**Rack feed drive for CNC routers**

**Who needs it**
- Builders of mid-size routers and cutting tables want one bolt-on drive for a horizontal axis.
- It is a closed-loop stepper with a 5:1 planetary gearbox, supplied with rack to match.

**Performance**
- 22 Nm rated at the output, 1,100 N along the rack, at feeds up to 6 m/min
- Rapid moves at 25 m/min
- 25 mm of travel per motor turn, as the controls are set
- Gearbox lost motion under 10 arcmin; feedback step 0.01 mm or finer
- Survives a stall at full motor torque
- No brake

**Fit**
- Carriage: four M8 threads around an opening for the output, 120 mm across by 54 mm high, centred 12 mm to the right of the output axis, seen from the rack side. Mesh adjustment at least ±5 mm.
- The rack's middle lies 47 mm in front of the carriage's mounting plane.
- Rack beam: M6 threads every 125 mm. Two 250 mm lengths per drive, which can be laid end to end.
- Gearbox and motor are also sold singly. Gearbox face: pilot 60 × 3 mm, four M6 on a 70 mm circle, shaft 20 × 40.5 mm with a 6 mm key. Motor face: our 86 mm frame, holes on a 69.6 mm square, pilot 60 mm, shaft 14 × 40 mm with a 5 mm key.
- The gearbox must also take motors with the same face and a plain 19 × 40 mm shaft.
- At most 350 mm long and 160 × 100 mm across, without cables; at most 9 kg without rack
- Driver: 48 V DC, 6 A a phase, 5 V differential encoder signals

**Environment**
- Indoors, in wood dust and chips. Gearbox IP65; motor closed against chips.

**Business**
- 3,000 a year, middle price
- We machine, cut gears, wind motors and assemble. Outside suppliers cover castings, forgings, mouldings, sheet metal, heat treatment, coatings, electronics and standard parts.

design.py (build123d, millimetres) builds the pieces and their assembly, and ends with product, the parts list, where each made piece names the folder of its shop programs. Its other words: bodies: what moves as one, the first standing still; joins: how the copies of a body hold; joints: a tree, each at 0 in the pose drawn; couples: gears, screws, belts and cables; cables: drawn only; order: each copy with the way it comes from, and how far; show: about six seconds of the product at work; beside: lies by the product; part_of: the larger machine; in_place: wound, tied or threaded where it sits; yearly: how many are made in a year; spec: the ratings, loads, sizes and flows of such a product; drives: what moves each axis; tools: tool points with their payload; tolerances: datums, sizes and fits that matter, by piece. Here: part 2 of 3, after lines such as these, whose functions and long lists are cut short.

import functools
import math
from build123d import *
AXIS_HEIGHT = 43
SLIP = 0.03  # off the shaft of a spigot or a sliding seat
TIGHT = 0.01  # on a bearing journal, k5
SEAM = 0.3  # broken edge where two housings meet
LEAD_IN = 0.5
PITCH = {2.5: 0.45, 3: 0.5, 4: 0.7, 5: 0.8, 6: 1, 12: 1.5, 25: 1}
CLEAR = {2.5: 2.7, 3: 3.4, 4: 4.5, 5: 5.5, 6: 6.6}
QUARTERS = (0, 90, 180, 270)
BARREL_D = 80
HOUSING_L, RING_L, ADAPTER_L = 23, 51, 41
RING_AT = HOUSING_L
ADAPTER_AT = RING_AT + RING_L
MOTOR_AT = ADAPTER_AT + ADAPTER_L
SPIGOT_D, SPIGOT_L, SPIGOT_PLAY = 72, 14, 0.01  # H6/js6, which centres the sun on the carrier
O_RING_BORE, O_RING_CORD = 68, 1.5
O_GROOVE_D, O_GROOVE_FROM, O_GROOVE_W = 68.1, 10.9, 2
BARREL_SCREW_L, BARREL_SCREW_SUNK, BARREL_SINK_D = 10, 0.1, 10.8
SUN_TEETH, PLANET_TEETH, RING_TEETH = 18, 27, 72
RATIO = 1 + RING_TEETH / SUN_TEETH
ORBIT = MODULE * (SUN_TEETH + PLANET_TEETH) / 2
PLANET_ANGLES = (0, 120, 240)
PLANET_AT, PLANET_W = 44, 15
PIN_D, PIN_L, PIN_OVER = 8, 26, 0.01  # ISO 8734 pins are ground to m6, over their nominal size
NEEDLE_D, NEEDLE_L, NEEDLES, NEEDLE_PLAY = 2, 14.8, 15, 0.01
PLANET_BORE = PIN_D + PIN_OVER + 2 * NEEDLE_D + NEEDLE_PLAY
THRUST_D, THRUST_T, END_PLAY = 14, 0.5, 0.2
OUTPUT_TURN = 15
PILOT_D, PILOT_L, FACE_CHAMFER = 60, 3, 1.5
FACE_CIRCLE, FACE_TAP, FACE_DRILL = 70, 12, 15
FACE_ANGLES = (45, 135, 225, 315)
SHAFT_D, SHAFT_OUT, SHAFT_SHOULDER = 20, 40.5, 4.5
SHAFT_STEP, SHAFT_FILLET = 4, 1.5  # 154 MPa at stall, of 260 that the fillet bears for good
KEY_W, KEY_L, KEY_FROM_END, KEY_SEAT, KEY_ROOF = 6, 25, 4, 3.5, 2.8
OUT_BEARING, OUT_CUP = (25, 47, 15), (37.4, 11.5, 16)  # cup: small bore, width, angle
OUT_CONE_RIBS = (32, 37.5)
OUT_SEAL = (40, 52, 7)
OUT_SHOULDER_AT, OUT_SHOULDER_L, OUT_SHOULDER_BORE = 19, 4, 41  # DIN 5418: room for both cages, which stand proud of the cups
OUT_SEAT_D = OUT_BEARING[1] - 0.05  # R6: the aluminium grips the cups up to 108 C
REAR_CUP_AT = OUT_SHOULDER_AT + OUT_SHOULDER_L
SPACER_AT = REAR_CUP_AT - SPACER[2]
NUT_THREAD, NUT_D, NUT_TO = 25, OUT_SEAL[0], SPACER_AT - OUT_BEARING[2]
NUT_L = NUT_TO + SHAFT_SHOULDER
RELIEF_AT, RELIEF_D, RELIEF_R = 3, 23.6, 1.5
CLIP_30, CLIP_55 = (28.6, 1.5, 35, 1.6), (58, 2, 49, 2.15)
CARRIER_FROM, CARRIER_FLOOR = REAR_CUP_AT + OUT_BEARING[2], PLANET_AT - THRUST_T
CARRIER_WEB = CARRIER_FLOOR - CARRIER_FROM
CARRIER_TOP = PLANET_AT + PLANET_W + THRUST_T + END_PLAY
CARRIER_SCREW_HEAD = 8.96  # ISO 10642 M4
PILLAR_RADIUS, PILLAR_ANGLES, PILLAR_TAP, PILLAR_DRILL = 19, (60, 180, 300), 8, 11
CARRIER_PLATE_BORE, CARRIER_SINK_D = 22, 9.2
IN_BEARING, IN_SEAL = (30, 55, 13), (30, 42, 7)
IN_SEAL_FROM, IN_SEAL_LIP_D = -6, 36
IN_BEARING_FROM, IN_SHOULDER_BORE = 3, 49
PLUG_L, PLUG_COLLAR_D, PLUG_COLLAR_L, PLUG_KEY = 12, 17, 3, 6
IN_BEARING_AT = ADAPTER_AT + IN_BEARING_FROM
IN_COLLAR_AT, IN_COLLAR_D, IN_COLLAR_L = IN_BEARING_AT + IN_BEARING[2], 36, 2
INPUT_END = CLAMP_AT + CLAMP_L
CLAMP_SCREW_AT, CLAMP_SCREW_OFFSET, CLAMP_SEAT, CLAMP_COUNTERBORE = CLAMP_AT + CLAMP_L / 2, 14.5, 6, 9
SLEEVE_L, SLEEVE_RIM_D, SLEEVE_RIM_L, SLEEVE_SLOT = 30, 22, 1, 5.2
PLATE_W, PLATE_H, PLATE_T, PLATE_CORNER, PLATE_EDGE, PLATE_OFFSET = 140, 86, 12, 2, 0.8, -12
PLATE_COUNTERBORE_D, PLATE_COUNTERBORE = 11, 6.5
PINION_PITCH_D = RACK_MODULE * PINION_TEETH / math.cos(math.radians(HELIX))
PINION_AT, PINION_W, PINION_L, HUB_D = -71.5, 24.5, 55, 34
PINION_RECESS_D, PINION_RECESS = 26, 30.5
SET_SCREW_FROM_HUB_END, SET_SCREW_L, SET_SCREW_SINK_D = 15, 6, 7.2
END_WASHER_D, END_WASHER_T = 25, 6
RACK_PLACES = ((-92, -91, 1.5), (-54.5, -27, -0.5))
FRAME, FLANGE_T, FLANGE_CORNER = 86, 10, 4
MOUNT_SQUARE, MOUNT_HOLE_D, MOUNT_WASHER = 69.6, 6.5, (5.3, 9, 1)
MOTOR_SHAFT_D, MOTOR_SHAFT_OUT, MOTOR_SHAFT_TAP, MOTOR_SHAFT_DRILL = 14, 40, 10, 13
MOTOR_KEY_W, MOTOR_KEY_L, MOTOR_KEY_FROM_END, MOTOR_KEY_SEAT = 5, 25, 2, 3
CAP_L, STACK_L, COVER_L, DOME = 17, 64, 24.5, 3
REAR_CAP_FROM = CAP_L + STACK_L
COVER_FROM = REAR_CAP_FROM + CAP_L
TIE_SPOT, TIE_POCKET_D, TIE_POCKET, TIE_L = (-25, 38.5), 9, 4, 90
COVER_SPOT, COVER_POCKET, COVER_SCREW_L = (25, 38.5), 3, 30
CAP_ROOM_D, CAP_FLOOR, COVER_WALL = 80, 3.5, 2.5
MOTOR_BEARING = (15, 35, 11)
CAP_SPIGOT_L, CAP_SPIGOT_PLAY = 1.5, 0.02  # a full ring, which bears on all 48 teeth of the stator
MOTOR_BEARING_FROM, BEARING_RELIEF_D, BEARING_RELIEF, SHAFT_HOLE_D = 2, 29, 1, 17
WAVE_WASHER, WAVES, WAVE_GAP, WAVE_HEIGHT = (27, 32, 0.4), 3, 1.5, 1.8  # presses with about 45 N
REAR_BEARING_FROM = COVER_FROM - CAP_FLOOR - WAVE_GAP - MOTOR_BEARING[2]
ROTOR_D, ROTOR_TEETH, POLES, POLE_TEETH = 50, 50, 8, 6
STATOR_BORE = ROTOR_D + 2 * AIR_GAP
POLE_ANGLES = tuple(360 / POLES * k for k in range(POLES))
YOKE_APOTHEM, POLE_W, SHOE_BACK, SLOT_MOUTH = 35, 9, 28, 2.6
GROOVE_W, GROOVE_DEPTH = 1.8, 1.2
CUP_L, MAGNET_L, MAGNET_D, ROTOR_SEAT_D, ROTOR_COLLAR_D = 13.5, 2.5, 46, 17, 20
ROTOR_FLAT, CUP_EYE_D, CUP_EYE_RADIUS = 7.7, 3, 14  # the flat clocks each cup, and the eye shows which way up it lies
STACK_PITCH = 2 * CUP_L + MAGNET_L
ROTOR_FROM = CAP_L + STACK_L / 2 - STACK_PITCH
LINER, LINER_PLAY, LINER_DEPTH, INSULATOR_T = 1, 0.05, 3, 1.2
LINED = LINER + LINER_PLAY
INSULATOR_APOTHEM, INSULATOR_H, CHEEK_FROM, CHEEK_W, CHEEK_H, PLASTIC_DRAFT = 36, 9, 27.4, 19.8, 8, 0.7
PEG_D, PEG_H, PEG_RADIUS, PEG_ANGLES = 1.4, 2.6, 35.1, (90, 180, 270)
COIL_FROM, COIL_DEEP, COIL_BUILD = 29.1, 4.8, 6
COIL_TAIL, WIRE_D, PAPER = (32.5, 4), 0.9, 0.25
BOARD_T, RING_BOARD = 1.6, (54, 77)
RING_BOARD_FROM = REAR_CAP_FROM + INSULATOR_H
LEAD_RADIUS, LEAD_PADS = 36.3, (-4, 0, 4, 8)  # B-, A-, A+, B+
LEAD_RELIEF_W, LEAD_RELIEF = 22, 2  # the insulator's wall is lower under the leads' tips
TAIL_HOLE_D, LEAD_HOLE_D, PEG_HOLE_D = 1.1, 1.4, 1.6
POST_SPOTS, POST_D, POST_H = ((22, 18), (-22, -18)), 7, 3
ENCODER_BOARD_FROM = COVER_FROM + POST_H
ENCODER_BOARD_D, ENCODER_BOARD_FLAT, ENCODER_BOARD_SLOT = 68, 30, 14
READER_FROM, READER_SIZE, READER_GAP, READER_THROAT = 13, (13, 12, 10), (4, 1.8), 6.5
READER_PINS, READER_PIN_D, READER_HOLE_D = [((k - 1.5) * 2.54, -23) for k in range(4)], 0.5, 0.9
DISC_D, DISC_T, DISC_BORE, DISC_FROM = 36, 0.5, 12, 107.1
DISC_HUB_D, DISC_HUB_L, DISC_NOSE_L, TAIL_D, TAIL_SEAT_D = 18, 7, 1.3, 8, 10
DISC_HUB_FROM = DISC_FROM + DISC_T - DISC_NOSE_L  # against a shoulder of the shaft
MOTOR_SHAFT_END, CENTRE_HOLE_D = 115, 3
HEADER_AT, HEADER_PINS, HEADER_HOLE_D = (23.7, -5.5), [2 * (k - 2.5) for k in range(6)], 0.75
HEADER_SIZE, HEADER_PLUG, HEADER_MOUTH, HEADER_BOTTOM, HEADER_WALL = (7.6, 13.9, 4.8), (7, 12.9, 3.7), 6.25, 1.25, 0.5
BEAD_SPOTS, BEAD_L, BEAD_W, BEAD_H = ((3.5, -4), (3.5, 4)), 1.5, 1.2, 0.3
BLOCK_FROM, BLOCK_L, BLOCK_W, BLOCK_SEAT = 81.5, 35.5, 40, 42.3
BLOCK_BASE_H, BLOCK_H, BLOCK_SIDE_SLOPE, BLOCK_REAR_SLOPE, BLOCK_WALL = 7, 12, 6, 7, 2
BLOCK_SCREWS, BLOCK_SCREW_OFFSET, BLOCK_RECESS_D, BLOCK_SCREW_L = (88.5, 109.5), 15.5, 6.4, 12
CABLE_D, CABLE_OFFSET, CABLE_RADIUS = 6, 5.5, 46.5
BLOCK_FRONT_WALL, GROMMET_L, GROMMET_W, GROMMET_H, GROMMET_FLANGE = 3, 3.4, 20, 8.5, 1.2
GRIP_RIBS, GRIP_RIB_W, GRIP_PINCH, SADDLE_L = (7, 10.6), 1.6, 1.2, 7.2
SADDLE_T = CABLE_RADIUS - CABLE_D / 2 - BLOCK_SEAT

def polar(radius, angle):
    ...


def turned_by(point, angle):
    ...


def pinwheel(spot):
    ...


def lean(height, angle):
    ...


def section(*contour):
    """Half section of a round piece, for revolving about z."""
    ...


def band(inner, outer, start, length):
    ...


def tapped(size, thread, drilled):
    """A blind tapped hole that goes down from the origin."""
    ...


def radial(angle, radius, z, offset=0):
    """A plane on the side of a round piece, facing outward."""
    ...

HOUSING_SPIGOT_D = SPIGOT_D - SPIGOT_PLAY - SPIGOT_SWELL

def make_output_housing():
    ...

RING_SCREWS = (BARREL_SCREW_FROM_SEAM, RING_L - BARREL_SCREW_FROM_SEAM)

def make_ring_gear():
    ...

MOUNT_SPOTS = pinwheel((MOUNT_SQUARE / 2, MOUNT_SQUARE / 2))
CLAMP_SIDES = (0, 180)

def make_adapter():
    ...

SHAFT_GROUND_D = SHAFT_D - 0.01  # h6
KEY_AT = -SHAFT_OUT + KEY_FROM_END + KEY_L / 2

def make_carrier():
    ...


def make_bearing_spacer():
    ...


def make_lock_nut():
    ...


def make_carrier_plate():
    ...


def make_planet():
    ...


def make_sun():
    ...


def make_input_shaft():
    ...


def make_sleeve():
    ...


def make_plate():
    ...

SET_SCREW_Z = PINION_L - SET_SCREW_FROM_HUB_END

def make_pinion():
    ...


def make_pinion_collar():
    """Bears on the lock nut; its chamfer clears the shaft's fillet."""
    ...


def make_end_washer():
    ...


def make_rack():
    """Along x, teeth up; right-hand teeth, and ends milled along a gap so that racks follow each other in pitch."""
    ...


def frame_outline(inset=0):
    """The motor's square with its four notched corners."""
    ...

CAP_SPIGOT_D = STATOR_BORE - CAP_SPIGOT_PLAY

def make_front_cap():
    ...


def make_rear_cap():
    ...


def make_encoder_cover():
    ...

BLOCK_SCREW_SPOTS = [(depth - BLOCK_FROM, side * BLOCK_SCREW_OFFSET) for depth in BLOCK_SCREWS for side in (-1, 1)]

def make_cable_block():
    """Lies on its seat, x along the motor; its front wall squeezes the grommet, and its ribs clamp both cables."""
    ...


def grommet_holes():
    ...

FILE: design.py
@functools.cache
def make_cable_grommet():
    """The cables run along z and are pressed in through its slits; the flange catches behind the block's front wall."""
    with BuildPart() as grommet:
        Box(GROMMET_W + 2 * GROMMET_FLANGE, GROMMET_H + GROMMET_FLANGE, GROMMET_FLANGE, align=(Align.CENTER, Align.MIN, Align.MIN))
        Box(GROMMET_W, GROMMET_H, GROMMET_FLANGE + GROMMET_L, align=(Align.CENTER, Align.MIN, Align.MIN))
        Box(GROMMET_W, SADDLE_T, SADDLE_L, align=(Align.CENTER, Align.MIN, Align.MAX))
        add(grommet_holes(), mode=Mode.SUBTRACT)
    return grommet.part


MOTOR_JOURNAL_D = MOTOR_BEARING[0] + TIGHT
ROTOR_COLLAR_FROM = MOTOR_BEARING_FROM + MOTOR_BEARING[2]
REAR_JOURNAL_TO = REAR_BEARING_FROM + MOTOR_BEARING[2] + 0.5
MOTOR_SHAFT_FRONT = [(MOTOR_SHAFT_D - TIGHT, -MOTOR_SHAFT_OUT, LEAD_IN), (MOTOR_SHAFT_D - TIGHT, 0), (MOTOR_JOURNAL_D, 0),
                     (MOTOR_JOURNAL_D, ROTOR_COLLAR_FROM), (ROTOR_COLLAR_D, ROTOR_COLLAR_FROM)]
MOTOR_SHAFT_REAR = [(ROTOR_COLLAR_D, ROTOR_FROM), (ROTOR_SEAT_D + SLIP, ROTOR_FROM), (ROTOR_SEAT_D + SLIP, REAR_BEARING_FROM, SEAM),
                    (MOTOR_JOURNAL_D, REAR_BEARING_FROM), (MOTOR_JOURNAL_D, REAR_JOURNAL_TO, LEAD_IN), (TAIL_SEAT_D, REAR_JOURNAL_TO),
                    (TAIL_SEAT_D, DISC_HUB_FROM), (TAIL_D - SLIP, DISC_HUB_FROM), (TAIL_D - SLIP, MOTOR_SHAFT_END, LEAD_IN)]
MOTOR_KEY_FROM = -MOTOR_SHAFT_OUT + MOTOR_KEY_FROM_END + MOTOR_KEY_L / 2


def make_motor_shaft():
    with BuildPart() as shaft:
        revolve(section((0, -MOTOR_SHAFT_OUT), *MOTOR_SHAFT_FRONT, *MOTOR_SHAFT_REAR, (CENTRE_HOLE_D, MOTOR_SHAFT_END), (0, MOTOR_SHAFT_END - lean(CENTRE_HOLE_D / 2, 60))))
        with BuildSketch(radial(90, MOTOR_SHAFT_D / 2 - MOTOR_KEY_SEAT, MOTOR_KEY_FROM)):
            SlotOverall(MOTOR_KEY_L, MOTOR_KEY_W)
        extrude(amount=MOTOR_KEY_W, mode=Mode.SUBTRACT)
        with BuildSketch(radial(90, ROTOR_FLAT - TIGHT, ROTOR_FROM)):
            Rectangle(REAR_BEARING_FROM - ROTOR_FROM, ROTOR_SEAT_D, align=(Align.MIN, Align.CENTER))
        extrude(amount=ROTOR_SEAT_D, mode=Mode.SUBTRACT)
        with Locations(Location((0, 0, -MOTOR_SHAFT_OUT), (180, 0, 0))):
            add(tapped(5, MOTOR_SHAFT_TAP, MOTOR_SHAFT_DRILL), mode=Mode.SUBTRACT)
    return shaft.part


def octagon(apothem):
    with BuildSketch() as outline:
        RegularPolygon(apothem, POLES, major_radius=False, rotation=180 / POLES)
    return outline.face()


def lined_core(skin):
    """The yoke's edge and the poles, grown into the slots by skin."""
    with BuildSketch() as core:
        add(octagon(INSULATOR_APOTHEM))
        add(octagon(YOKE_APOTHEM - skin), mode=Mode.SUBTRACT)
        with PolarLocations(CHEEK_FROM, POLES):
            Rectangle(YOKE_APOTHEM - CHEEK_FROM, POLE_W + 2 * skin, align=(Align.MIN, Align.CENTER))
            Rectangle(SHOE_BACK + skin - CHEEK_FROM, CHEEK_W, align=(Align.MIN, Align.CENTER))
    return core.sketch


@functools.cache
def make_insulator():
    """Sits on the stator's end face; its skirts line the slots and its walls hold the end turns."""
    wall, cheek = lean(INSULATOR_H - INSULATOR_T, PLASTIC_DRAFT), SHOE_BACK + LINED - CHEEK_FROM
    with BuildPart() as insulator:
        extrude(lined_core(LINED), INSULATOR_T, dir=(0, 0, 1))
        with BuildSketch():
            add(lined_core(LINED))
            add(lined_core(LINER_PLAY), mode=Mode.SUBTRACT)
        extrude(amount=-LINER_DEPTH)
        with BuildPart():
            loft([Pos(Z=INSULATOR_T) * octagon(INSULATOR_APOTHEM), Pos(Z=INSULATOR_H) * octagon(INSULATOR_APOTHEM - wall)])
            loft([Pos(Z=INSULATOR_T) * octagon(YOKE_APOTHEM - LINED), Pos(Z=INSULATOR_H) * octagon(YOKE_APOTHEM - LINED + wall)], mode=Mode.SUBTRACT)
        with BuildSketch(Plane.YZ.offset(COIL_FROM)):
            with Locations((0, INSULATOR_H - LEAD_RELIEF)):
                Trapezoid(LEAD_RELIEF_W + 2 * LEAD_RELIEF, LEAD_RELIEF, 45, rotation=180, align=(Align.CENTER, Align.MAX))
        extrude(amount=INSULATOR_APOTHEM - COIL_FROM, mode=Mode.SUBTRACT)
        with BuildSketch(Plane.XY.offset(INSULATOR_T)):
            with PolarLocations(CHEEK_FROM + cheek / 2, POLES):
                Rectangle(cheek, CHEEK_W)
        extrude(amount=CHEEK_H - INSULATOR_T, taper=PLASTIC_DRAFT)
        with Locations(*[(*polar(PEG_RADIUS, a), INSULATOR_H) for a in PEG_ANGLES]):
            Cylinder(PEG_D / 2, PEG_H, align=(Align.CENTER, Align.CENTER, Align.MIN))
    return insulator.part


COIL_PADS = [[turned_by((COIL_TAIL[0], side * COIL_TAIL[1]), a) for side in (-1, 1)] for a in POLE_ANGLES]
LEAD_SPOTS = [(math.sqrt(LEAD_RADIUS**2 - y**2), y) for y in LEAD_PADS]


def make_winding_board():
    with BuildPart() as board:
        with BuildSketch():
            Circle(RING_BOARD[1] / 2)
            Circle(RING_BOARD[0] / 2, mode=Mode.SUBTRACT)
            with Locations(*[pad for pair in COIL_PADS for pad in pair]):
                Circle(TAIL_HOLE_D / 2, mode=Mode.SUBTRACT)
            with Locations(*LEAD_SPOTS):
                Circle(LEAD_HOLE_D / 2, mode=Mode.SUBTRACT)
            with Locations(*[polar(PEG_RADIUS, a) for a in PEG_ANGLES]):
                Circle(PEG_HOLE_D / 2, mode=Mode.SUBTRACT)
        extrude(amount=BOARD_T)
    return board.part


def encoder_board_outline():
    """A slot lets the board slide round the shaft, so that its reader passes over the disc."""
    with BuildSketch() as outline:
        Circle(ENCODER_BOARD_D / 2)
        with Locations((ENCODER_BOARD_FLAT, 0)):
            Rectangle(ENCODER_BOARD_D, ENCODER_BOARD_D, align=(Align.MIN, Align.CENTER), mode=Mode.SUBTRACT)
        with Locations((0, ENCODER_BOARD_D / 2)):
            SlotCenterToCenter(ENCODER_BOARD_D, ENCODER_BOARD_SLOT, rotation=90, mode=Mode.SUBTRACT)
    return outline.face()


def make_encoder_board():
    with BuildPart() as board:
        extrude(encoder_board_outline(), BOARD_T, dir=(0, 0, 1))
        with Locations(*POST_SPOTS):
            Hole(CLEAR[2.5] / 2)
        with Locations(*READER_PINS):
            Hole(READER_HOLE_D / 2)
        with Locations(*[(HEADER_AT[0], HEADER_AT[1] + y) for y in HEADER_PINS]):
            Hole(HEADER_HOLE_D / 2)
    return board.part


DISC_HUB_END = DISC_NOSE_L + DISC_HUB_L
DISC_HUB_OUTSIDE = [(DISC_BORE - SLIP, 0, SEAM), (DISC_BORE - SLIP, DISC_NOSE_L), (DISC_HUB_D, DISC_NOSE_L), (DISC_HUB_D, DISC_HUB_END)]
DISC_SCREW_Z, DISC_SCREW_L = DISC_NOSE_L + DISC_HUB_L / 2, 5


def make_disc_hub():
    with BuildPart() as hub:
        revolve(section((TAIL_D, 0), *DISC_HUB_OUTSIDE, (TAIL_D, DISC_HUB_END)))
        with Locations(radial(90, DISC_HUB_D / 2, DISC_SCREW_Z)):
            Hole(3 / 2, DISC_HUB_D / 2)
    return hub.part


# ---------------------------------------------------------------- bought: the motor's iron and copper, the encoder and the plugs

def make_stator_core():
    step = 360 / ROTOR_TEETH
    mouth = [(r, lean(r, 180 / POLES) - SLOT_MOUTH / 2 / math.cos(math.pi / POLES)) for r in (STATOR_BORE / 2 - 3, SHOE_BACK)]
    pole = mouth + [(SHOE_BACK, POLE_W / 2), (YOKE_APOTHEM + 1, POLE_W / 2)]
    with BuildPart() as core:
        with BuildSketch():
            add(frame_outline())
            add(octagon(YOKE_APOTHEM), mode=Mode.SUBTRACT)
            with PolarLocations(0, POLES):
                Polygon(*[(x, -y) for x, y in pole], *pole[::-1], align=None)
            Circle(STATOR_BORE / 2, mode=Mode.SUBTRACT)
            with Locations(*[Rot(Z=a + (k - POLE_TEETH / 2 + 1) * step) * Pos(STATOR_BORE / 2) for a in POLE_ANGLES for k in range(POLE_TEETH - 1)]):
                Rectangle(2 * GROOVE_DEPTH, GROOVE_W, mode=Mode.SUBTRACT)
            with Locations(*pinwheel(TIE_SPOT)):
                Circle(CLEAR[4] / 2, mode=Mode.SUBTRACT)
        extrude(amount=STACK_L)
    return core.part


def make_rotor_cup():
    """Its teeth stand a quarter pitch off the flat of its bore, so a cup that is turned over stands half a pitch on."""
    with BuildSketch() as bore:
        Circle(ROTOR_SEAT_D / 2)
        with Locations((0, ROTOR_FLAT)):
            Rectangle(ROTOR_SEAT_D, ROTOR_SEAT_D, align=(Align.CENTER, Align.MIN), mode=Mode.SUBTRACT)
    with BuildPart() as cup:
        with BuildSketch():
            Circle(ROTOR_D / 2)
            with PolarLocations(ROTOR_D / 2, ROTOR_TEETH, 90 / ROTOR_TEETH):
                Rectangle(2 * GROOVE_DEPTH, GROOVE_W, mode=Mode.SUBTRACT)
            add(bore.sketch, mode=Mode.SUBTRACT)
        extrude(amount=CUP_L / 2, both=True)
        chamfer([edge for face in cup.faces().filter_by(Plane.XY) for edge in face.inner_wires()[0].edges()], SEAM)
        with Locations((CUP_EYE_RADIUS, 0)):
            Hole(CUP_EYE_D / 2)
    return cup.part


def make_coil():
    """Round the pole on +x, with its two ends standing up into the winding board."""
    width, length = POLE_W + 2 * LINED, STACK_L + 2 * INSULATOR_T
    with BuildPart() as coil:
        with BuildSketch(Plane.YZ.offset(COIL_FROM)):
            with Locations((0, STACK_L / 2)):
                RectangleRounded(width + 2 * COIL_BUILD, length + 2 * COIL_BUILD, COIL_BUILD)
                Rectangle(width, length, mode=Mode.SUBTRACT)
        extrude(amount=COIL_DEEP)
        with BuildSketch(Plane.XY.offset(STACK_L + COIL_BUILD)):
            with Locations(*COIL_PADS[0]):
                Circle(WIRE_D / 2)
        extrude(amount=INSULATOR_H - COIL_BUILD + BOARD_T + 0.5)
    return coil.part


def make_slot_liner():
    """Folded paper that keeps the wire off the iron between the insulators' skirts, in the slot that follows the pole on +x."""
    with BuildSketch(Plane.XY.offset(LINER_DEPTH + LINER_PLAY)) as slots:
        add(lined_core(LINER_PLAY + PAPER))
        add(lined_core(LINER_PLAY), mode=Mode.SUBTRACT)
    with BuildPart() as liner:
        extrude(slots.sketch.faces().sort_by_distance(polar(YOKE_APOTHEM, 180 / POLES))[0], STACK_L - 2 * (LINER_DEPTH + LINER_PLAY), dir=(0, 0, 1))
    return liner.part


def make_wave_washer():
    bore, outside, thickness = WAVE_WASHER
    rise, steps = WAVE_HEIGHT - thickness, 12
    with BuildPart() as wave:
        loft([band(bore, outside, rise * math.sin(math.pi * k / steps) ** 2, thickness).rotate(Axis.Z, 360 / WAVES * k / steps) for k in range(steps + 1)])
    with BuildPart() as washer:
        with PolarLocations(0, WAVES):
            add(wave.part)
    return washer.part


def make_reader():
    """Stands on the encoder board; the disc runs through its gap."""
    with BuildPart() as reader:
        with Locations((0, -READER_FROM, 0)):
            Box(*READER_SIZE, align=(Align.CENTER, Align.MAX, Align.MIN))
            with Locations((0, 0, READER_GAP[0])):
                Box(READER_SIZE[0], READER_THROAT, READER_GAP[1], align=(Align.CENTER, Align.MAX, Align.MIN), mode=Mode.SUBTRACT)
        with BuildSketch():
            with Locations(*READER_PINS):
                Circle(READER_PIN_D / 2)
        extrude(amount=-BOARD_T - 0.6)
    return reader.part


def make_header():
    """Side-entry header, open toward +x; the plug's two beads catch in the windows of its roof."""
    with BuildPart() as header:
        with Locations((HEADER_MOUTH, 0, 0)):
            Box(*HEADER_SIZE, align=(Align.MAX, Align.CENTER, Align.MIN))
        with Locations((HEADER_BOTTOM, 0, HEADER_WALL)):
            Box(*HEADER_PLUG, align=(Align.MIN, Align.CENTER, Align.MIN), mode=Mode.SUBTRACT)
        with Locations(*[(x, y, HEADER_SIZE[2]) for x, y in BEAD_SPOTS]):
            Box(BEAD_L + 0.1, BEAD_W + 0.2, 2, mode=Mode.SUBTRACT)
        with BuildSketch():
            with Locations(*[(0, y) for y in HEADER_PINS]):
                Circle(READER_PIN_D / 2)
        extrude(amount=-BOARD_T - 0.6)
    return header.part


def make_header_plug():
    length, width, height = HEADER_PLUG
    with BuildPart() as plug:
        with Locations((HEADER_BOTTOM, 0, HEADER_WALL)):
            Box(length, width - 0.1, height - 0.05, align=(Align.MIN, Align.CENTER, Align.MIN))
        with BuildSketch(*[Plane((x, y, HEADER_WALL + height - 0.05), x_dir=(1, 0, 0), z_dir=(0, -1, 0)) for x, y in BEAD_SPOTS]):
            Polygon((-BEAD_L / 2, 0), (BEAD_L / 2, 0), (BEAD_L / 2 - BEAD_H, BEAD_H), align=None)
        extrude(amount=BEAD_W / 2, both=True)
    return plug.part


def make_motor_plug():
    """Four-way plug, 4.2 mm pitch, with its latch; the cable comes in along +x at the origin."""
    with BuildPart() as plug:
        Box(12, 10, 10, align=(Align.MIN, Align.CENTER, Align.CENTER))
        with BuildSketch(Plane.YZ.offset(12)):
            with GridLocations(4.2, 4.2, 2, 2):
                RectangleRounded(3.7, 3.7, 0.6)
                Rectangle(1.8, 1.8, mode=Mode.SUBTRACT)
        extrude(amount=10)
        with BuildSketch(Plane.XZ):
            Polygon((8, 5), (11, 5), (11, 6.5), (18, 6.5), (18, 5.5), (20, 6.5), (20, 7.7), (3, 7.7), (3, 6.5), (8, 6.5), align=None)
        extrude(amount=2, both=True)
    return plug.part


def make_encoder_plug():
    """Moulded 15-pin high-density D plug with ribbed boot and grip and two thumb screws; the cable comes in along +x at the origin."""
    with BuildPart() as plug:
        with BuildSketch():
            Polygon((10, -9), (30, -10), (30, -17), (40, -17), (40, 17), (30, 17), (30, 10), (10, 9), align=None)
        extrude(amount=7.5, both=True)
        fillet(plug.edges().filter_by(Axis.Z), 1.5)
        with BuildSketch(Plane.YZ):
            Circle(5)
        extrude(amount=10)
        with BuildSketch(*[Plane.YZ.offset(1.5 + 2.2 * k) for k in range(3)]):
            Circle(5)
            Circle(4, mode=Mode.SUBTRACT)
        extrude(amount=0.8, mode=Mode.SUBTRACT)
        with BuildSketch(Plane.XY.offset(7.5), Plane.XY.offset(-7.5)):
            with Locations((19, 0)):
                with GridLocations(2, 1, 6, 1):
                    Rectangle(1, 10)
            with Locations((31.5, 0)):
                RectangleRounded(11, 10, 1)
        extrude(amount=0.5, both=True, mode=Mode.SUBTRACT)
        with BuildSketch(Plane.YZ.offset(12)):
            with GridLocations(27, 1, 2, 1):
                Circle(2.8)
        extrude(amount=18)
        with BuildSketch(Plane.YZ.offset(40)) as shell:
            Trapezoid(18.5, 9, 80)
            fillet(shell.vertices(), 2.5)
            offset(amount=-0.5, mode=Mode.SUBTRACT)
            with GridLocations(25, 1, 2, 1):
                Circle(1.4)
        extrude(amount=6)
    return plug.part


# ---------------------------------------------------------------- bought: standard parts

def plain_ring(bore, outside, width):
    with BuildPart() as ring:
        revolve(band(bore, outside, 0, width))
    return ring.part


def bearing_rings(bore, outside, width):
    """The inner ring with its raceway, and the outer ring with the balls' track and the shields."""
    land, race = bore + 0.3 * (outside - bore), outside - 0.25 * (outside - bore)
    track, ball = (bore + outside) / 4, 0.15 * (outside - bore)
    with BuildPart() as inner:
        revolve(section((bore, 0, SEAM), (land, 0), (land, width), (bore, width, SEAM)))
        with Locations((0, 0, width / 2)):
            Torus(track, ball + 0.02, mode=Mode.SUBTRACT)
    with BuildPart() as outer:
        revolve(section((race, 0), (outside, 0, SEAM), (outside, width, SEAM), (race, width)))
        with Locations((0, 0, width / 2)):
            Torus(track, ball)
        for start in (0.4, width - 1):
            revolve(band(land + 0.4, race, start, 0.6))
    return inner.part, outer.part


def taper_bearing():
    """The cone with the track of its rollers, and the cup, whose back is on z = 0."""
    (bore, outside, width), (small, cup_width, angle), (small_rib, large_rib) = OUT_BEARING, OUT_CUP, OUT_CONE_RIBS
    rollers = [(small + 2 * lean(z, angle) - SLIP, z) for z in (1.5, cup_width)]
    with BuildPart() as cone:
        revolve(section((bore, 0, SEAM), (small_rib, 0), (small_rib, 1), *rollers, (large_rib, width - 2), (large_rib, width), (bore, width, LEAD_IN)))
    with BuildPart() as cup:
        revolve(section((small, 0), (outside, 0, LEAD_IN), (outside, cup_width, SEAM), (small + 2 * lean(cup_width, angle), cup_width)))
    return cone.part, cup.part


def shaft_seal(bore, outside, width):
    """Its closed back is on z = 0 and its lip faces +z."""
    # Drawn as fitted: when free, its rubber is 0.25 over the bore and its lip 1 under the shaft
    with BuildPart() as seal:
        revolve(section((bore + 1, 0), (outside, 0, LEAD_IN), (outside, width), (outside - 4, width), (outside - 4, 2), (bore + 4, 2),
                        (bore + 4, width - 1), (bore + 1, width - 1), (bore, width - 2), (bore, width - 2.5), (bore + 1, 2)))
    return seal.part


def circlip(groove, thickness, edge, _):
    inward = 1 if edge > groove else -1
    with BuildPart() as clip:
        with BuildSketch():
            Circle(max(groove, edge) / 2)
            Circle(min(groove, edge) / 2, mode=Mode.SUBTRACT)
            Rectangle(3, max(groove, edge), align=(Align.CENTER, Align.MIN), mode=Mode.SUBTRACT)
            with Locations(*[polar((groove + edge) / 4 + 0.3 * inward, 90 + side * 400 / groove) for side in (-1, 1)]):
                Circle(0.7, mode=Mode.SUBTRACT)
        extrude(amount=thickness)
    return clip.part


def make_needles():
    with BuildPart() as needles:
        with PolarLocations((PLANET_BORE - NEEDLE_D) / 2, NEEDLES):
            Cylinder(NEEDLE_D / 2, NEEDLE_L, align=(Align.CENTER, Align.CENTER, Align.MIN))
    return needles.part


def make_o_ring():
    with BuildPart() as ring:
        Torus((O_RING_BORE + O_RING_CORD) / 2, O_RING_CORD / 2)
    return ring.part


def dowel(d, length):
    with BuildPart() as pin:
        revolve(section((0, 0), (d, 0, d / 10), (d, length, d / 10), (0, length)))
    return pin.part


def parallel_key(width, length):
    with BuildPart() as key:
        with BuildSketch():
            SlotOverall(length, width)
        extrude(amount=width)
    return key.part


def socket_screw(contour, top, key, depth):
    with BuildPart() as screw:
        revolve(section(*contour))
        with BuildSketch(Plane.XY.offset(top)):
            RegularPolygon(key / 2, 6, major_radius=False)
        extrude(amount=-depth, mode=Mode.SUBTRACT)
    return screw.part


def cap_screw(d, length):
    head, key = {5: (8.5, 4), 6: (10, 5)}[d]
    return socket_screw([(0, -length), (d, -length, 0.6), (d, 0), (head, 0), (head, d, d / 10), (0, d)], d, key, 0.55 * d)


def sunk_screw(d, length, head, height, key):
    rim = height - (head - d) / 2
    return socket_screw([(0, -length), (d, -length, 0.5), (d, -height), *[(head, -rim)] * (rim > 0.01), (head, 0), (0, 0)], 0, key, 0.45 * d)


def set_screw(d, length):
    return socket_screw([(0, -length), (d, -length, d / 10), (d, 0), (0, 0)], 0, d / 2, 0.4 * length)


def make_access_plug():
    return socket_screw([(0, -PLUG_L), (12, -PLUG_L, 1), (12, 0), (PLUG_COLLAR_D, 0), (PLUG_COLLAR_D, PLUG_COLLAR_L, SEAM), (0, PLUG_COLLAR_L)], PLUG_COLLAR_L, PLUG_KEY, 7)


def pan_screw(d, length):
    head, height = {2.5: (5, 2.1), 3: (5.6, 2.4), 4: (8, 3.1)}[d]
    with BuildPart() as screw:
        revolve(section((0, -length), (d, -length, d / 8), (d, 0), (head, 0), (head, 0.45 * height), (0.85 * head, 0.8 * height), (0.55 * head, height), (0, height)))
        with BuildSketch(Plane.XY.offset(height)):
            Rectangle(head / 2, d / 5)
            Rectangle(d / 5, head / 2)
        extrude(amount=-0.6 * height, mode=Mode.SUBTRACT)
    return screw.part


# ---------------------------------------------------------------- assembly

def at(station, turn=0):
    """On the axis, which lies along y."""
    return Plane((0, station, AXIS_HEIGHT), x_dir=(-1, 0, 0), z_dir=(0, 1, 0)).location * Rot(Z=turn)


def in_motor(depth, turn=0):
    return at(MOTOR_AT + depth, turn)


def on_carrier(station, angle=0, radius=0):
    return at(station, OUTPUT_TURN + angle) * Pos(radius)


def spot(x, y, depth):
    """A point given across the motor and by depth from its face."""
    return [-x, MOTOR_AT + depth, AXIS_HEIGHT + y]


FLIP = Rot(X=180)
MOTOR_PLUG_AT, MOTOR_PLUG_TURN = (-160, -131, 5), 210
ENCODER_PLUG_AT, ENCODER_PLUG_TURN = (-165, 42, 7.5), 188

if __name__ == "__main__":
    out_cone, out_cup = taper_bearing()
    in_inner, in_outer = bearing_rings(*IN_BEARING)
    motor_inner, motor_outer = bearing_rings(*MOTOR_BEARING)
    planet, needles, pin, thrust = make_planet(), make_needles(), dowel(PIN_D + PIN_OVER, PIN_L), plain_ring(PIN_D + 0.1, THRUST_D, THRUST_T)
    o_ring, rack, insulator, coil, cup = make_o_ring(), make_rack(), make_insulator(), make_coil(), make_rotor_cup()
    magnet, liner, mount_washer = plain_ring(ROTOR_SEAT_D + 0.1, MAGNET_D, MAGNET_L), make_slot_liner(), plain_ring(*MOUNT_WASHER)
    barrel_screw, carrier_screw = sunk_screw(5, BARREL_SCREW_L, 10, 2.8, 3), sunk_screw(4, 12, CARRIER_SCREW_HEAD, 2.48, 2.5)
    m5_screw, m6_screw, plug = cap_screw(5, 20), cap_screw(6, 16), make_access_plug()
    tie_screw, cover_screw, block_screw, board_screw = pan_screw(4, TIE_L), pan_screw(3, COVER_SCREW_L), pan_screw(3, BLOCK_SCREW_L), pan_screw(2.5, 6)
    motor_bearings = (MOTOR_BEARING_FROM, REAR_BEARING_FROM)
    o_ring_middle = O_GROOVE_FROM + O_GROOVE_W / 2
    cups = [(0, 0), (CUP_L + MAGNET_L, 180), (STACK_PITCH, 180), (STACK_PITCH + CUP_L + MAGNET_L, 0)]  # the middle two are turned over
    on_block = in_motor(BLOCK_FROM) * radial(0, BLOCK_SEAT, 0).location
    assembly = Compound(children=[
        at(0) * make_output_housing(),  # Output housing-1
        at(RING_AT) * make_ring_gear(),  # Ring gear-1
        at(ADAPTER_AT) * make_adapter(),  # Adapter-1
        *[at(RING_AT) * radial(a, BARREL_D / 2 - BARREL_SCREW_SUNK, z).location * barrel_screw for z in RING_SCREWS for a in QUARTERS],  # Barrel screw

        *[at(s) * o_ring for s in (RING_AT + o_ring_middle, ADAPTER_AT - o_ring_middle)],  # O-ring
        *[place * out_cup for place in (at(OUT_SHOULDER_AT) * FLIP, at(REAR_CUP_AT))],  # Output bearing cup
        *[place * out_cone for place in (at(SPACER_AT) * FLIP, at(REAR_CUP_AT))],  # Output bearing cone
        at(SPACER_AT) * make_bearing_spacer(),  # Bearing spacer-1
        on_carrier(-SHAFT_SHOULDER) * make_lock_nut(),  # Lock nut-1
        at(-PILOT_L) * shaft_seal(*OUT_SEAL),  # Output seal-1
        on_carrier(0) * make_carrier(),  # Carrier-1
        on_carrier(CARRIER_TOP) * make_carrier_plate(),  # Carrier plate-1
        *[on_carrier(CARRIER_TOP + CARRIER_WEB - (CARRIER_SINK_D - CARRIER_SCREW_HEAD) / 2, a, PILLAR_RADIUS) * carrier_screw for a in PILLAR_ANGLES],  # Carrier screw
        *[on_carrier((CARRIER_FLOOR + CARRIER_TOP - PIN_L) / 2, a, ORBIT) * pin for a in PLANET_ANGLES],  # Planet pin
        *[on_carrier(s, a, ORBIT) * thrust for s in (CARRIER_FLOOR, CARRIER_TOP - THRUST_T) for a in PLANET_ANGLES],  # Thrust washer
        *[on_carrier(PLANET_AT + END_PLAY, a, ORBIT) * needles for a in PLANET_ANGLES],  # Needle set
        *[on_carrier(PLANET_AT + END_PLAY / 2, a, ORBIT) * planet for a in PLANET_ANGLES],  # Planet
        at(PLANET_AT, OUTPUT_TURN) * make_sun(),  # Sun-1
        at(0) * make_input_shaft(),  # Input shaft-1
        at(IN_BEARING_AT) * in_outer,  # Input bearing outer ring-1
        at(IN_BEARING_AT) * in_inner,  # Input bearing inner ring-1
        at(IN_BEARING_AT - CLIP_30[1]) * circlip(*CLIP_30),  # Input circlip-1
        at(IN_COLLAR_AT) * circlip(*CLIP_55),  # Adapter circlip-1
        at(ADAPTER_AT + IN_SEAL_FROM + IN_SEAL[2]) * FLIP * shaft_seal(*IN_SEAL),  # Input seal-1
        at(INPUT_END - SLEEVE_L) * make_sleeve(),  # Sleeve-1
        *[at(0) * radial(a, CLAMP_SEAT, CLAMP_SCREW_AT, CLAMP_SCREW_OFFSET).location * m5_screw for a in CLAMP_SIDES],  # Clamp screw
        *[at(0) * radial(a, BARREL_D / 2 - PLUG_COLLAR_L, CLAMP_SCREW_AT, CLAMP_SCREW_OFFSET).location * plug for a in CLAMP_SIDES],  # Access plug
        at(-PLATE_T) * make_plate(),  # Plate-1
        *[at(PLATE_COUNTERBORE - PLATE_T, a) * Pos(FACE_CIRCLE / 2) * FLIP * m6_screw for a in FACE_ANGLES],  # Plate screw
        on_carrier(0) * radial(0, SHAFT_D / 2 - KEY_SEAT, KEY_AT).location * parallel_key(KEY_W, KEY_L),  # Output key-1
        on_carrier(PINION_AT + PINION_L) * make_pinion_collar(),  # Pinion collar-1
        on_carrier(PINION_AT) * make_pinion(),  # Pinion-1
        on_carrier(PINION_AT) * radial(90, SHAFT_GROUND_D / 2 + SET_SCREW_L, SET_SCREW_Z).location * set_screw(6, SET_SCREW_L),  # Pinion set screw-1
        at(PINION_AT + PINION_RECESS - END_WASHER_T) * make_end_washer(),  # End washer-1
        at(PINION_AT + PINION_RECESS - END_WASHER_T) * FLIP * m6_screw,  # End screw-1
        *[Pos(x, y) * Rot(Z=turn) * rack for x, y, turn in RACK_PLACES],  # Rack
        in_motor(0) * make_front_cap(),  # Front cap-1
        in_motor(CAP_L) * make_stator_core(),  # Stator core-1
        in_motor(REAR_CAP_FROM) * make_rear_cap(),  # Rear cap-1
        in_motor(COVER_FROM) * make_encoder_cover(),  # Encoder cover-1
        *[place * insulator for place in (in_motor(CAP_L) * FLIP, in_motor(REAR_CAP_FROM))],  # Insulator
        *[in_motor(CAP_L, a) * liner for a in POLE_ANGLES],  # Slot liner
        *[in_motor(CAP_L, a) * coil for a in POLE_ANGLES],  # Coil
        in_motor(RING_BOARD_FROM) * make_winding_board(),  # Winding board-1
        in_motor(0) * make_motor_shaft(),  # Motor shaft-1
        in_motor(0) * radial(90, MOTOR_SHAFT_D / 2 - MOTOR_KEY_SEAT, MOTOR_KEY_FROM).location * parallel_key(MOTOR_KEY_W, MOTOR_KEY_L),  # Motor key-1
        *[in_motor(ROTOR_FROM + depth + CUP_L / 2) * Rot(Y=turn) * cup for depth, turn in cups],  # Rotor cup
        *[in_motor(ROTOR_FROM + CUP_L + k * STACK_PITCH) * magnet for k in range(2)],  # Magnet
        *[in_motor(depth) * motor_outer for depth in motor_bearings],  # Motor bearing outer ring
        *[in_motor(depth) * motor_inner for depth in motor_bearings],  # Motor bearing inner ring
        in_motor(REAR_BEARING_FROM + MOTOR_BEARING[2]) * make_wave_washer(),  # Wave washer-1
        *[in_motor(TIE_POCKET) * Pos(x, y) * FLIP * tie_screw for x, y in pinwheel(TIE_SPOT)],  # Tie screw
        *[in_motor(FLANGE_T) * Pos(x, y) * mount_washer for x, y in MOUNT_SPOTS],  # Motor washer
        *[in_motor(FLANGE_T + MOUNT_WASHER[2]) * Pos(x, y) * m5_screw for x, y in MOUNT_SPOTS],  # Motor screw
        in_motor(DISC_HUB_FROM) * make_disc_hub(),  # Disc hub-1
        in_motor(DISC_HUB_FROM) * radial(90, (TAIL_D - SLIP) / 2 + DISC_SCREW_L, DISC_SCREW_Z).location * set_screw(3, DISC_SCREW_L),  # Hub set screw-1
        in_motor(DISC_FROM) * plain_ring(DISC_BORE, DISC_D, DISC_T),  # Code disc-1
        in_motor(ENCODER_BOARD_FROM) * make_encoder_board(),  # Encoder board-1
        in_motor(ENCODER_BOARD_FROM + BOARD_T) * make_reader(),  # Encoder reader-1
        in_motor(ENCODER_BOARD_FROM + BOARD_T) * Pos(*HEADER_AT) * make_header(),  # Encoder header-1
        in_motor(ENCODER_BOARD_FROM + BOARD_T) * Pos(*HEADER_AT) * make_header_plug(),  # Header plug-1
        *[in_motor(ENCODER_BOARD_FROM + BOARD_T) * Pos(x, y) * board_screw for x, y in POST_SPOTS],  # Board screw
        *[in_motor(COVER_FROM + COVER_L - COVER_POCKET) * Pos(x, y) * cover_screw for x, y in pinwheel(COVER_SPOT)],  # Cover screw
        on_block * Plane((GROMMET_L + GROMMET_FLANGE, 0, 0), x_dir=(0, -1, 0), z_dir=(-1, 0, 0)).location * make_cable_grommet(),  # Cable grommet-1
        on_block * make_cable_block(),  # Cable block-1
        *[on_block * Pos(x, y, BLOCK_BASE_H) * block_screw for x, y in BLOCK_SCREW_SPOTS],  # Block screw
        Pos(MOTOR_PLUG_AT) * Rot(Z=MOTOR_PLUG_TURN) * make_motor_plug(),  # Motor plug-1
        Pos(ENCODER_PLUG_AT) * Rot(Z=ENCODER_PLUG_TURN) * make_encoder_plug(),  # Encoder plug-1
    ])


def copies(name, count, first=1):
    return [f"{name}-{k}" for k in range(first, first + count)]


def made(folder, material, finish, **more):
    return {"folder": folder, "material": material, "finish": finish, **more}


def thread(male, size, start, end):
    return [{"male": male, "d": size, "pitch": PITCH[size], "from": [0, 0, start], "to": [0, 0, end]}]


def bought(name, material, finish, grams, **more):
    return {"bought": name, "material": material, "finish": finish, "grams": grams, **more}


def round_at(d, z, **limits):
    """Limits of a round feature about the piece's axis."""
    return {"at": [0, 0, z], "d": d, **limits}


def pin_holes(z):
    return [{"at": [*polar(ORBIT, a), z], "position": 0.012} for a in PLANET_ANGLES]


def put(names, way, travel):
    return {"put": [names] if isinstance(names, str) else names, "from": list(way), "travel": travel}


def outward(angle):
    x, y = polar(1, angle)
    return [-x, 0, y]


def route(*points):
    return [["frame", list(place), list(way)] for place, way in points]


FRONT, REAR, LEFT, RIGHT, UP = (0, -1, 0), (0, 1, 0), (-1, 0, 0), (1, 0, 0), (0, 0, 1)
BLACK = "#1c1d1f paint"
MOTOR_CORE_D, ENCODER_CORE_D = 1.7, 1
MOTOR_SHEATH_END, ENCODER_SHEATH_END, MOTOR_LOOP = 96.5, 98.5, 5.5
HEADER_MIDDLE = ENCODER_BOARD_FROM + BOARD_T + HEADER_SIZE[2] / 2
SEAM_RADIUS = (BARREL_D + SPIGOT_D) / 4
SEAT_POSITION = 0.022  # of the gearbox's bearing seats to its spigots
SUN_LINE = {"at": [0, 0, AXIS_HEIGHT], "axis": [0, 1, 0]}

product = {
    "name": "Rack drive: closed-loop stepper with 5:1 planetary gearbox",
    "yearly": 3000,
    "part_of": "CNC router",
    "pieces": {
        "Output housing": made("output_housing", "aluminium 6061-T6", "aluminium"),
        "Ring gear": made("ring_gear", "alloy steel 42CrMo4", "#8f8676 paint"),
        "Adapter": made("adapter", "aluminium 6061-T6", "aluminium"),
        "Carrier": made("carrier", "alloy steel 42CrMo4", "steel", threads=thread(True, NUT_THREAD, -SHAFT_STEP, RELIEF_AT - RELIEF_R)),
        "Bearing spacer": made("bearing_spacer", "alloy steel 42CrMo4", "steel"),
        "Lock nut": made("lock_nut", "alloy steel 42CrMo4", "steel", threads=thread(False, NUT_THREAD, 0, NUT_L)),
        "Carrier plate": made("carrier_plate", "alloy steel 42CrMo4", "steel"),
        "Planet": made("planet", "case-hardening steel 16MnCr5", "steel"),
        "Sun": made("sun", "case-hardening steel 16MnCr5", "steel"),
        "Input shaft": made("input_shaft", "alloy steel 42CrMo4", "steel"),
        "Sleeve": made("sleeve", "steel C45", "steel"),
        "Plate": made("plate", "mild steel S235", BLACK),
        "Pinion": made("pinion", "steel C45", "steel"),
        "Pinion collar": made("pinion_collar", "steel C45", "blackened steel"),
        "End washer": made("end_washer", "steel C45", "blackened steel"),
        "Rack": made("rack", "steel C45", "steel"),
        "Front cap": made("front_cap", "aluminium A380", BLACK),
        "Rear cap": made("rear_cap", "aluminium A380", BLACK),
        "Encoder cover": made("encoder_cover", "aluminium A380", BLACK),
        "Motor shaft": made("motor_shaft", "stainless steel 303", "stainless steel"),
        "Insulator": made("insulator", "PA6-GF30", "white plastic"),
        "Cable block": made("cable_block", "PA6-GF30", "#1c1d1f plastic"),
        "Cable grommet": made("cable_grommet", "rubber NBR", "black rubber"),
        "Disc hub": made("disc_hub", "aluminium 6061-T6", "aluminium"),
        "Winding board": made("winding_board", "FR4", "green plastic"),
        "Encoder board": made("encoder_board", "FR4", "green plastic"),
        "Stator core": bought("stator lamination stack 86 x 64 for a hybrid stepper motor of 8 Nm, 8 poles, bore honed", "electrical steel M400-50A", BLACK, 1750),
        "Rotor cup": bought("rotor lamination stack 50 x 13.5 for a hybrid stepper motor, 50 teeth, ground", "electrical steel M400-50A", "steel", 168),
        # Every second coil of a phase is wound the other way round; all eight are drawn alike
        "Coil": bought("winding of enamelled copper wire 0.9 mm, 24 turns, 0.11 ohm, 6 A", "copper", "copper", 24),
        "Slot liner": bought("folded aramid slot insulation paper 0.25 mm", "paper", "white plastic", 0.7, flexible=True),
        # The magnets are fitted unmagnetised and are magnetised in the closed motor, like poles facing each other
        "Magnet": bought("neodymium ring magnet N35SH 46 x 17.1 x 2.5, axially magnetised", "neodymium", "nickel", 27),
        "Code disc": bought("encoder code disc 36 x 12 x 0.5, 1000 lines, chrome on glass", "glass", "clear", 1.1),
        "Encoder reader": bought("slotted optical encoder module, two channels, 5 V 20 mA, rated to 115 C", "PC", "black plastic", 2),
        "Encoder header": bought("6-way side-entry header JST S6B-PH-K, 2 mm pitch", "PA6", "white plastic", 0.4),
        "Header plug": bought("keyed 6-way plug JST PHR-6, 2 mm pitch", "PA6", "white plastic", 0.3),
        "Motor plug": bought("keyed 4-pin plug, 4.2 mm pitch, 9 A", "PA6", "white plastic", 4),
        "Encoder plug": bought("D-sub HD15 plug, moulded", "PVC", "black plastic", 22),
        "Output bearing cup": bought("taper roller bearing 32005 X, 25 x 47 x 15", "bearing steel 100Cr6", "steel", 38),
        "Output bearing cone": bought("taper roller bearing 32005 X, 25 x 47 x 15", "bearing steel 100Cr6", "steel", 74),
        "Input bearing outer ring": bought("ball bearing 6006-2RS, 30 x 55 x 13", "bearing steel 100Cr6", "steel", 82),
        "Input bearing inner ring": bought("ball bearing 6006-2RS, 30 x 55 x 13", "bearing steel 100Cr6", "steel", 34),
        "Motor bearing outer ring": {"bought": "BEARING 6202"},
        "Motor bearing inner ring": {"bought": "BEARING 6202"},
        "Needle set": bought("needle roller bearing, full complement of 15 rollers DIN 5402 2 x 14.8", "bearing steel 100Cr6", "steel", 5.5),
        "Planet pin": bought("hardened and ground dowel pin ISO 8734 8 x 26, 60 HRC", "bearing steel 100Cr6", "steel", 10),
        "Thrust washer": bought("hardened shim washer DIN 988 8 x 14 x 0.5", "spring steel", "steel", 0.4),
        "Input circlip": bought("circlip DIN 471 30 x 1.5", "spring steel", "blackened steel", 3.3, flexible=True),
        "Adapter circlip": bought("circlip DIN 472 55 x 2", "spring steel", "blackened steel", 8.3, flexible=True),
        "Output seal": bought("radial shaft seal DIN 3760 40 x 52 x 7", "rubber NBR", "black rubber", 9),
        "Input seal": bought("radial shaft seal DIN 3760 30 x 42 x 7", "rubber NBR", "black rubber", 7),
        "O-ring": {"bought": "ORING 68x1.5"},
        "Wave washer": bought("wave spring washer 27 x 32 x 0.4, three waves, free height 2.5", "spring steel", "blackened steel", 1, flexible=True),
        "Output key": bought("parallel key DIN 6885 A 6 x 6 x 25", "steel C45", "steel", 6.7),
        "Motor key": bought("parallel key DIN 6885 A 5 x 5 x 25", "steel C45", "steel", 4.7),
        "Barrel screw": bought("countersunk socket screw DIN 7991 M5x10", "stainless steel 304", "stainless steel", 2, threads=thread(True, 5, -2.8, -BARREL_SCREW_L)),
        "Carrier screw": {"bought": "ISO10642 M4x12"},
        "Clamp screw": {"bought": "ISO4762 M5x20"},
        "Motor screw": {"bought": "ISO4762 M5x20", "finish": "blackened steel"},
        "Motor washer": bought("small washer ISO 7092 M5, 5.3 x 9 x 1", "steel C45", "blackened steel", 0.3),
        "Plate screw": {"bought": "ISO4762 M6x16", "finish": "blackened steel"},
        "End screw": {"bought": "ISO4762 M6x16", "finish": "blackened steel"},
        "Access plug": bought("screw plug with collar DIN 908 M12x1.5", "steel C45", "zinc steel", 11, threads=thread(True, 12, 0, -PLUG_L)),
        "Pinion set screw": {"bought": "ISO4026 M6x6", "finish": "blackened steel"},
        "Hub set screw": {"bought": "ISO4026 M3x5"},
        "Tie screw": bought("pan head screw DIN 7985 M4x90", "steel C45", "zinc steel", 9, threads=thread(True, 4, 25 - TIE_L, -TIE_L)),
        "Cover screw": {"bought": "ISO7045 M3x30", "finish": "blackened steel"},
        "Block screw": {"bought": "ISO7045 M3x12", "finish": "blackened steel"},
        "Board screw": {"bought": "ISO7045 M2.5x6"},
    },
    # The gears' backlash and the motor's air gap ask for closer limits than the shop's usual ones. The ring's sockets are ground
    # true to its teeth, and both halves of the carrier have their pin holes at the same close positions
    "tolerances": {
        "Output housing": {"datums": [[SEAM_RADIUS, 0, HOUSING_L], [HOUSING_SPIGOT_D / 2, 0, HOUSING_L + 2]],
                           "features": [round_at(HOUSING_SPIGOT_D, HOUSING_L + 2, size="js6"),
                                        *[round_at(OUT_SEAT_D, z, size="H6", position=SEAT_POSITION) for z in (OUT_SHOULDER_AT - 2, REAR_CUP_AT + 2)]]},
        "Ring gear": {"features": [round_at(SPIGOT_D, z, size="H6", position=0.01) for z in (2, RING_L - 2)]},
        "Adapter": {"datums": [[SEAM_RADIUS, 0, 0], [(SPIGOT_D - SPIGOT_PLAY) / 2, 0, -2]],
                    "features": [round_at(SPIGOT_D - SPIGOT_PLAY, -2, size="js6"), round_at(IN_BEARING[1], IN_BEARING_FROM + 2, size="H7", position=SEAT_POSITION)]},
        "Carrier": {"features": pin_holes(CARRIER_FROM + CARRIER_WEB / 2)},
        "Carrier plate": {"features": pin_holes(CARRIER_WEB / 2)},
        "Planet": {"features": [round_at(PLANET_BORE, PLANET_W / 2, size="JS5")]},
        **{cap: {"datums": [[0, FRAME / 2 - 2, face], [CAP_SPIGOT_D / 2, 0, spigot]],
                 "features": [round_at(CAP_SPIGOT_D, spigot, size="h6"), round_at(MOTOR_BEARING[1], CAP_L / 2, size="H7", position=0.012)]}
           for cap, face, spigot in (("Front cap", CAP_L, CAP_L + CAP_SPIGOT_L / 2), ("Rear cap", 0, -CAP_SPIGOT_L / 2))},
    },
    "bodies": {
        "frame": ["Plate-1"],
        "carrier": ["Carrier-1", "Carrier plate-1", *copies("Carrier screw", 3), *copies("Planet pin", 3), *copies("Thrust washer", 6),
                    *copies("Output bearing cone", 2), "Bearing spacer-1", "Lock nut-1", "Output key-1", "Pinion collar-1",
                    "Pinion-1", "Pinion set screw-1", "End washer-1", "End screw-1"],
        "rotor": ["Motor shaft-1", "Motor key-1", *copies("Rotor cup", 4), *copies("Magnet", 2), *copies("Motor bearing inner ring", 2),
                  "Disc hub-1", "Hub set screw-1", "Code disc-1", "Sleeve-1", "Input shaft-1", *copies("Clamp screw", 2),
                  "Input bearing inner ring-1", "Input circlip-1", "Sun-1"],
        **{f"planet {k}": [f"Planet-{k}", f"Needle set-{k}"] for k in (1, 2, 3)},
    },
    "joins": [
        *[[pin, plate, "press"] for pin in copies("Planet pin", 3) for plate in ("Carrier-1", "Carrier plate-1")],
        *[[ring, "Carrier-1", "press"] for ring in copies("Output bearing cone", 2)],
        *[[ring, "Output housing-1", "press"] for ring in copies("Output bearing cup", 2)],
        ["Input bearing inner ring-1", "Input shaft-1", "press"],
        ["Output seal-1", "Output housing-1", "press"], ["Input seal-1", "Adapter-1", "press"],
        ["Input circlip-1", "Input shaft-1", "snap"], ["Adapter circlip-1", "Adapter-1", "snap"],
        ["Sun-1", "Input shaft-1", "press"], ["Pinion-1", "Carrier-1", "press"],
        ["Input shaft-1", "Sleeve-1", "clamp"], ["Sleeve-1", "Motor shaft-1", "clamp"],
        *[[part, "Motor shaft-1", "press"] for part in copies("Rotor cup", 4) + copies("Motor bearing inner ring", 2)],
        ["Magnet-1", "Rotor cup-1", "glue"], ["Magnet-2", "Rotor cup-3", "glue"],
        *[[coil, "Winding board-1", "solder"] for coil in copies("Coil", POLES)],
        ["Code disc-1", "Disc hub-1", "glue"], ["Encoder reader-1", "Encoder board-1", "solder"],
        ["Encoder header-1", "Encoder board-1", "solder"], ["Header plug-1", "Encoder header-1", "snap"],
    ],
    "joints": [
        {"name": "output", "type": "hinge", "on": "frame", "moves": "carrier", **SUN_LINE},
        {"name": "rotor", "type": "hinge", "on": "frame", "moves": "rotor", "at": [0, MOTOR_AT, AXIS_HEIGHT], "axis": [0, 1, 0]},
        *[{"name": f"planet {k}", "type": "hinge", "on": "carrier", "moves": f"planet {k}",
           "at": list(on_carrier(PLANET_AT + PLANET_W / 2, a, ORBIT).position), "axis": [0, 1, 0]} for k, a in enumerate(PLANET_ANGLES, 1)],
    ],
    "couples": [
        *[{"follows": f"planet {k}", "drive": "output", "ratio": -RING_TEETH / PLANET_TEETH, "between": [f"Planet-{k}", "Ring gear-1"]} for k in (1, 2, 3)],
        # The sun meshes with all three planets, and it is the rotor that drives the output
        {"follows": "rotor", "drive": "output", "ratio": RATIO, "between": ["Sun-1", "Planet-1"]},
    ],
    # Rated is the gearbox's rating and peak is 8 Nm x 5 x 0.97 at stall. 1,000 rpm at the motor is 200 rpm and 25 m/min at the pinion.
    # A stepper's torque falls as it speeds up: the rated torque holds to about 60 rpm at the pinion
    "drives": [{"joint": "output", "by": ["Stator core-1", "Rotor cup-1"], "rated": 22, "peak": 39, "speed": 1200, "brake": False}],
    "tools": [{"on": "Pinion-1", "at": [PINION_PITCH_D / 2, PINION_AT + PINION_W / 2, AXIS_HEIGHT], "payload_kg": 110}],
    "beside": copies("Rack", 2),
    # Supply, from the closed-loop driver in the machine's cabinet, whose feed is fused there and cut by the machine's stop button:
    #   motor rail 48 V DC, chopped to 6 A rms a phase: motor plug, four cores of 0.75 mm2, winding board, four coils a phase
    #   encoder rail 5 V, 80 mA: D plug pins 2 and 3, six-core cable, header of the encoder board
    #   encoder channels A and B, differential: line driver, header, D plug pins 1, 13, 11 and 12, the driver's feedback input
    "cables": [
        {"d": CABLE_D, "finish": "black rubber", "through": route(
            (spot(CABLE_RADIUS, CABLE_OFFSET, MOTOR_SHEATH_END), FRONT), (spot(CABLE_RADIUS, CABLE_OFFSET, BLOCK_FROM - 2), FRONT),
            ((-49.5, 165, 48), FRONT), ((-46.5, 109, 38), (0.1, -1, -0.4)), ((-44.5, 72, 16), (-0.3, -1, -0.5)), ((-68, 34, 4), (-0.6, -1, 0)),
            ((-92, -6, 3), (-0.55, -1, 0)), ((-110, -44, 3), (-0.3, -1, 0)), ((-119, -92, 3), (-0.3, -1, 0)),
            (MOTOR_PLUG_AT, (*polar(1, MOTOR_PLUG_TURN), 0)))},
        {"d": CABLE_D, "finish": "black rubber", "through": route(
            (spot(CABLE_RADIUS, -CABLE_OFFSET, ENCODER_SHEATH_END), FRONT), (spot(CABLE_RADIUS, -CABLE_OFFSET, BLOCK_FROM - 2), FRONT),
            ((-51.5, 156, 36), (-0.05, -1, -0.1)), ((-54, 96, 24), (-0.1, -1, -0.3)), ((-77.5, 60, 9), (-1, -0.5, -0.3)),
            ((-112, 50, 4), (-1, -0.2, 0)), (ENCODER_PLUG_AT, (*polar(1, ENCODER_PLUG_TURN), 0)))},
        *[{"d": MOTOR_CORE_D, "finish": f"{colour} plastic", "through": route(
            (spot(CABLE_RADIUS, CABLE_OFFSET + (k - 1.5) * 1.4, MOTOR_SHEATH_END), REAR),
            (spot((CABLE_RADIUS + x) / 2, (CABLE_OFFSET + (k - 1.5) * 1.4 + y) / 2, MOTOR_SHEATH_END + MOTOR_LOOP), (CABLE_RADIUS - x, 0, y - CABLE_OFFSET - (k - 1.5) * 1.4)),
            (spot(x, y, MOTOR_SHEATH_END), FRONT), (spot(x, y, RING_BOARD_FROM + BOARD_T), FRONT))}
          for k, (colour, (x, y)) in enumerate(zip(("blue", "red", "black", "yellow"), LEAD_SPOTS))],
        *[{"d": ENCODER_CORE_D, "finish": f"{colour} plastic", "through": route(
            (spot(CABLE_RADIUS, -CABLE_OFFSET + 0.45 * y, ENCODER_SHEATH_END), REAR),
            (spot(CAP_ROOM_D / 2, HEADER_AT[1] + 0.85 * y, HEADER_MIDDLE), RIGHT),
            (spot(HEADER_AT[0] + HEADER_BOTTOM + HEADER_PLUG[0], HEADER_AT[1] + y, HEADER_MIDDLE), RIGHT))}
          for y, colour in zip(HEADER_PINS, ("red", "white", "black", "blue", "yellow", "green"))],
    ],
    # The lock nut, all screws of the gearbox, the pinion and the disc hub, and the motor and tie screws go in with threadlocker, and the
    # clamp screws are class 12.9. The gears and taper bearings are greased and the wound stator is varnished. None of it is drawn
    "order": [
        {"group": "planet carrier", "steps": [
            {"put": ["Carrier-1"]},
            put(copies("Planet pin", 3), REAR, 35), put(copies("Thrust washer", 3), REAR, 30),
            put(copies("Planet", 3), REAR, 30), put(copies("Needle set", 3), REAR, 30), put(copies("Thrust washer", 3, 4), REAR, 15),
            put("Carrier plate-1", REAR, 15), put(copies("Carrier screw", 3), REAR, 20), put("Output bearing cone-2", FRONT, 85)]},
        {"group": "sun shaft", "steps": [
            {"put": ["Input shaft-1"]},
            # The clamp screws stay slack until the motor is bolted on, and are then tightened through the adapter's plug holes
            put("Sun-1", FRONT, 20), *[put(f"Clamp screw-{k}", outward(a), 40) for k, a in enumerate(CLAMP_SIDES, 1)],
            put(["Input bearing inner ring-1", "Input bearing outer ring-1"], FRONT, 50), put("Input circlip-1", FRONT, 40)]},
        {"group": "input end", "steps": [
            {"put": ["Adapter-1"]},
            put("Input seal-1", REAR, 55), put("@sun shaft", REAR, 80), put("Adapter circlip-1", REAR, 35), put("O-ring-2", FRONT, 25)]},
        {"group": "rotor", "steps": [
            {"put": ["Motor shaft-1"]},
            *[put(name, REAR, 100) for name in ("Rotor cup-1", "Magnet-1", "Rotor cup-2", "Rotor cup-3", "Magnet-2", "Rotor cup-4")],
            put(["Motor bearing inner ring-1", "Motor bearing outer ring-1"], FRONT, 60),
            put(["Motor bearing inner ring-2", "Motor bearing outer ring-2"], REAR, 40)]},
        {"group": "stator", "steps": [
            {"put": ["Stator core-1"]},
            put("Insulator-1", FRONT, 15), put(copies("Slot liner", POLES), REAR, 70), put("Insulator-2", REAR, 15),
            {"put": copies("Coil", POLES), "in_place": "wound"}, put("Winding board-1", REAR, 10)]},
        {"group": "code wheel", "steps": [{"put": ["Disc hub-1"]}, put("Code disc-1", FRONT, 10)]},
        {"group": "encoder", "steps": [{"put": ["Encoder board-1"]}, put(["Encoder reader-1", "Encoder header-1"], REAR, 10)]},
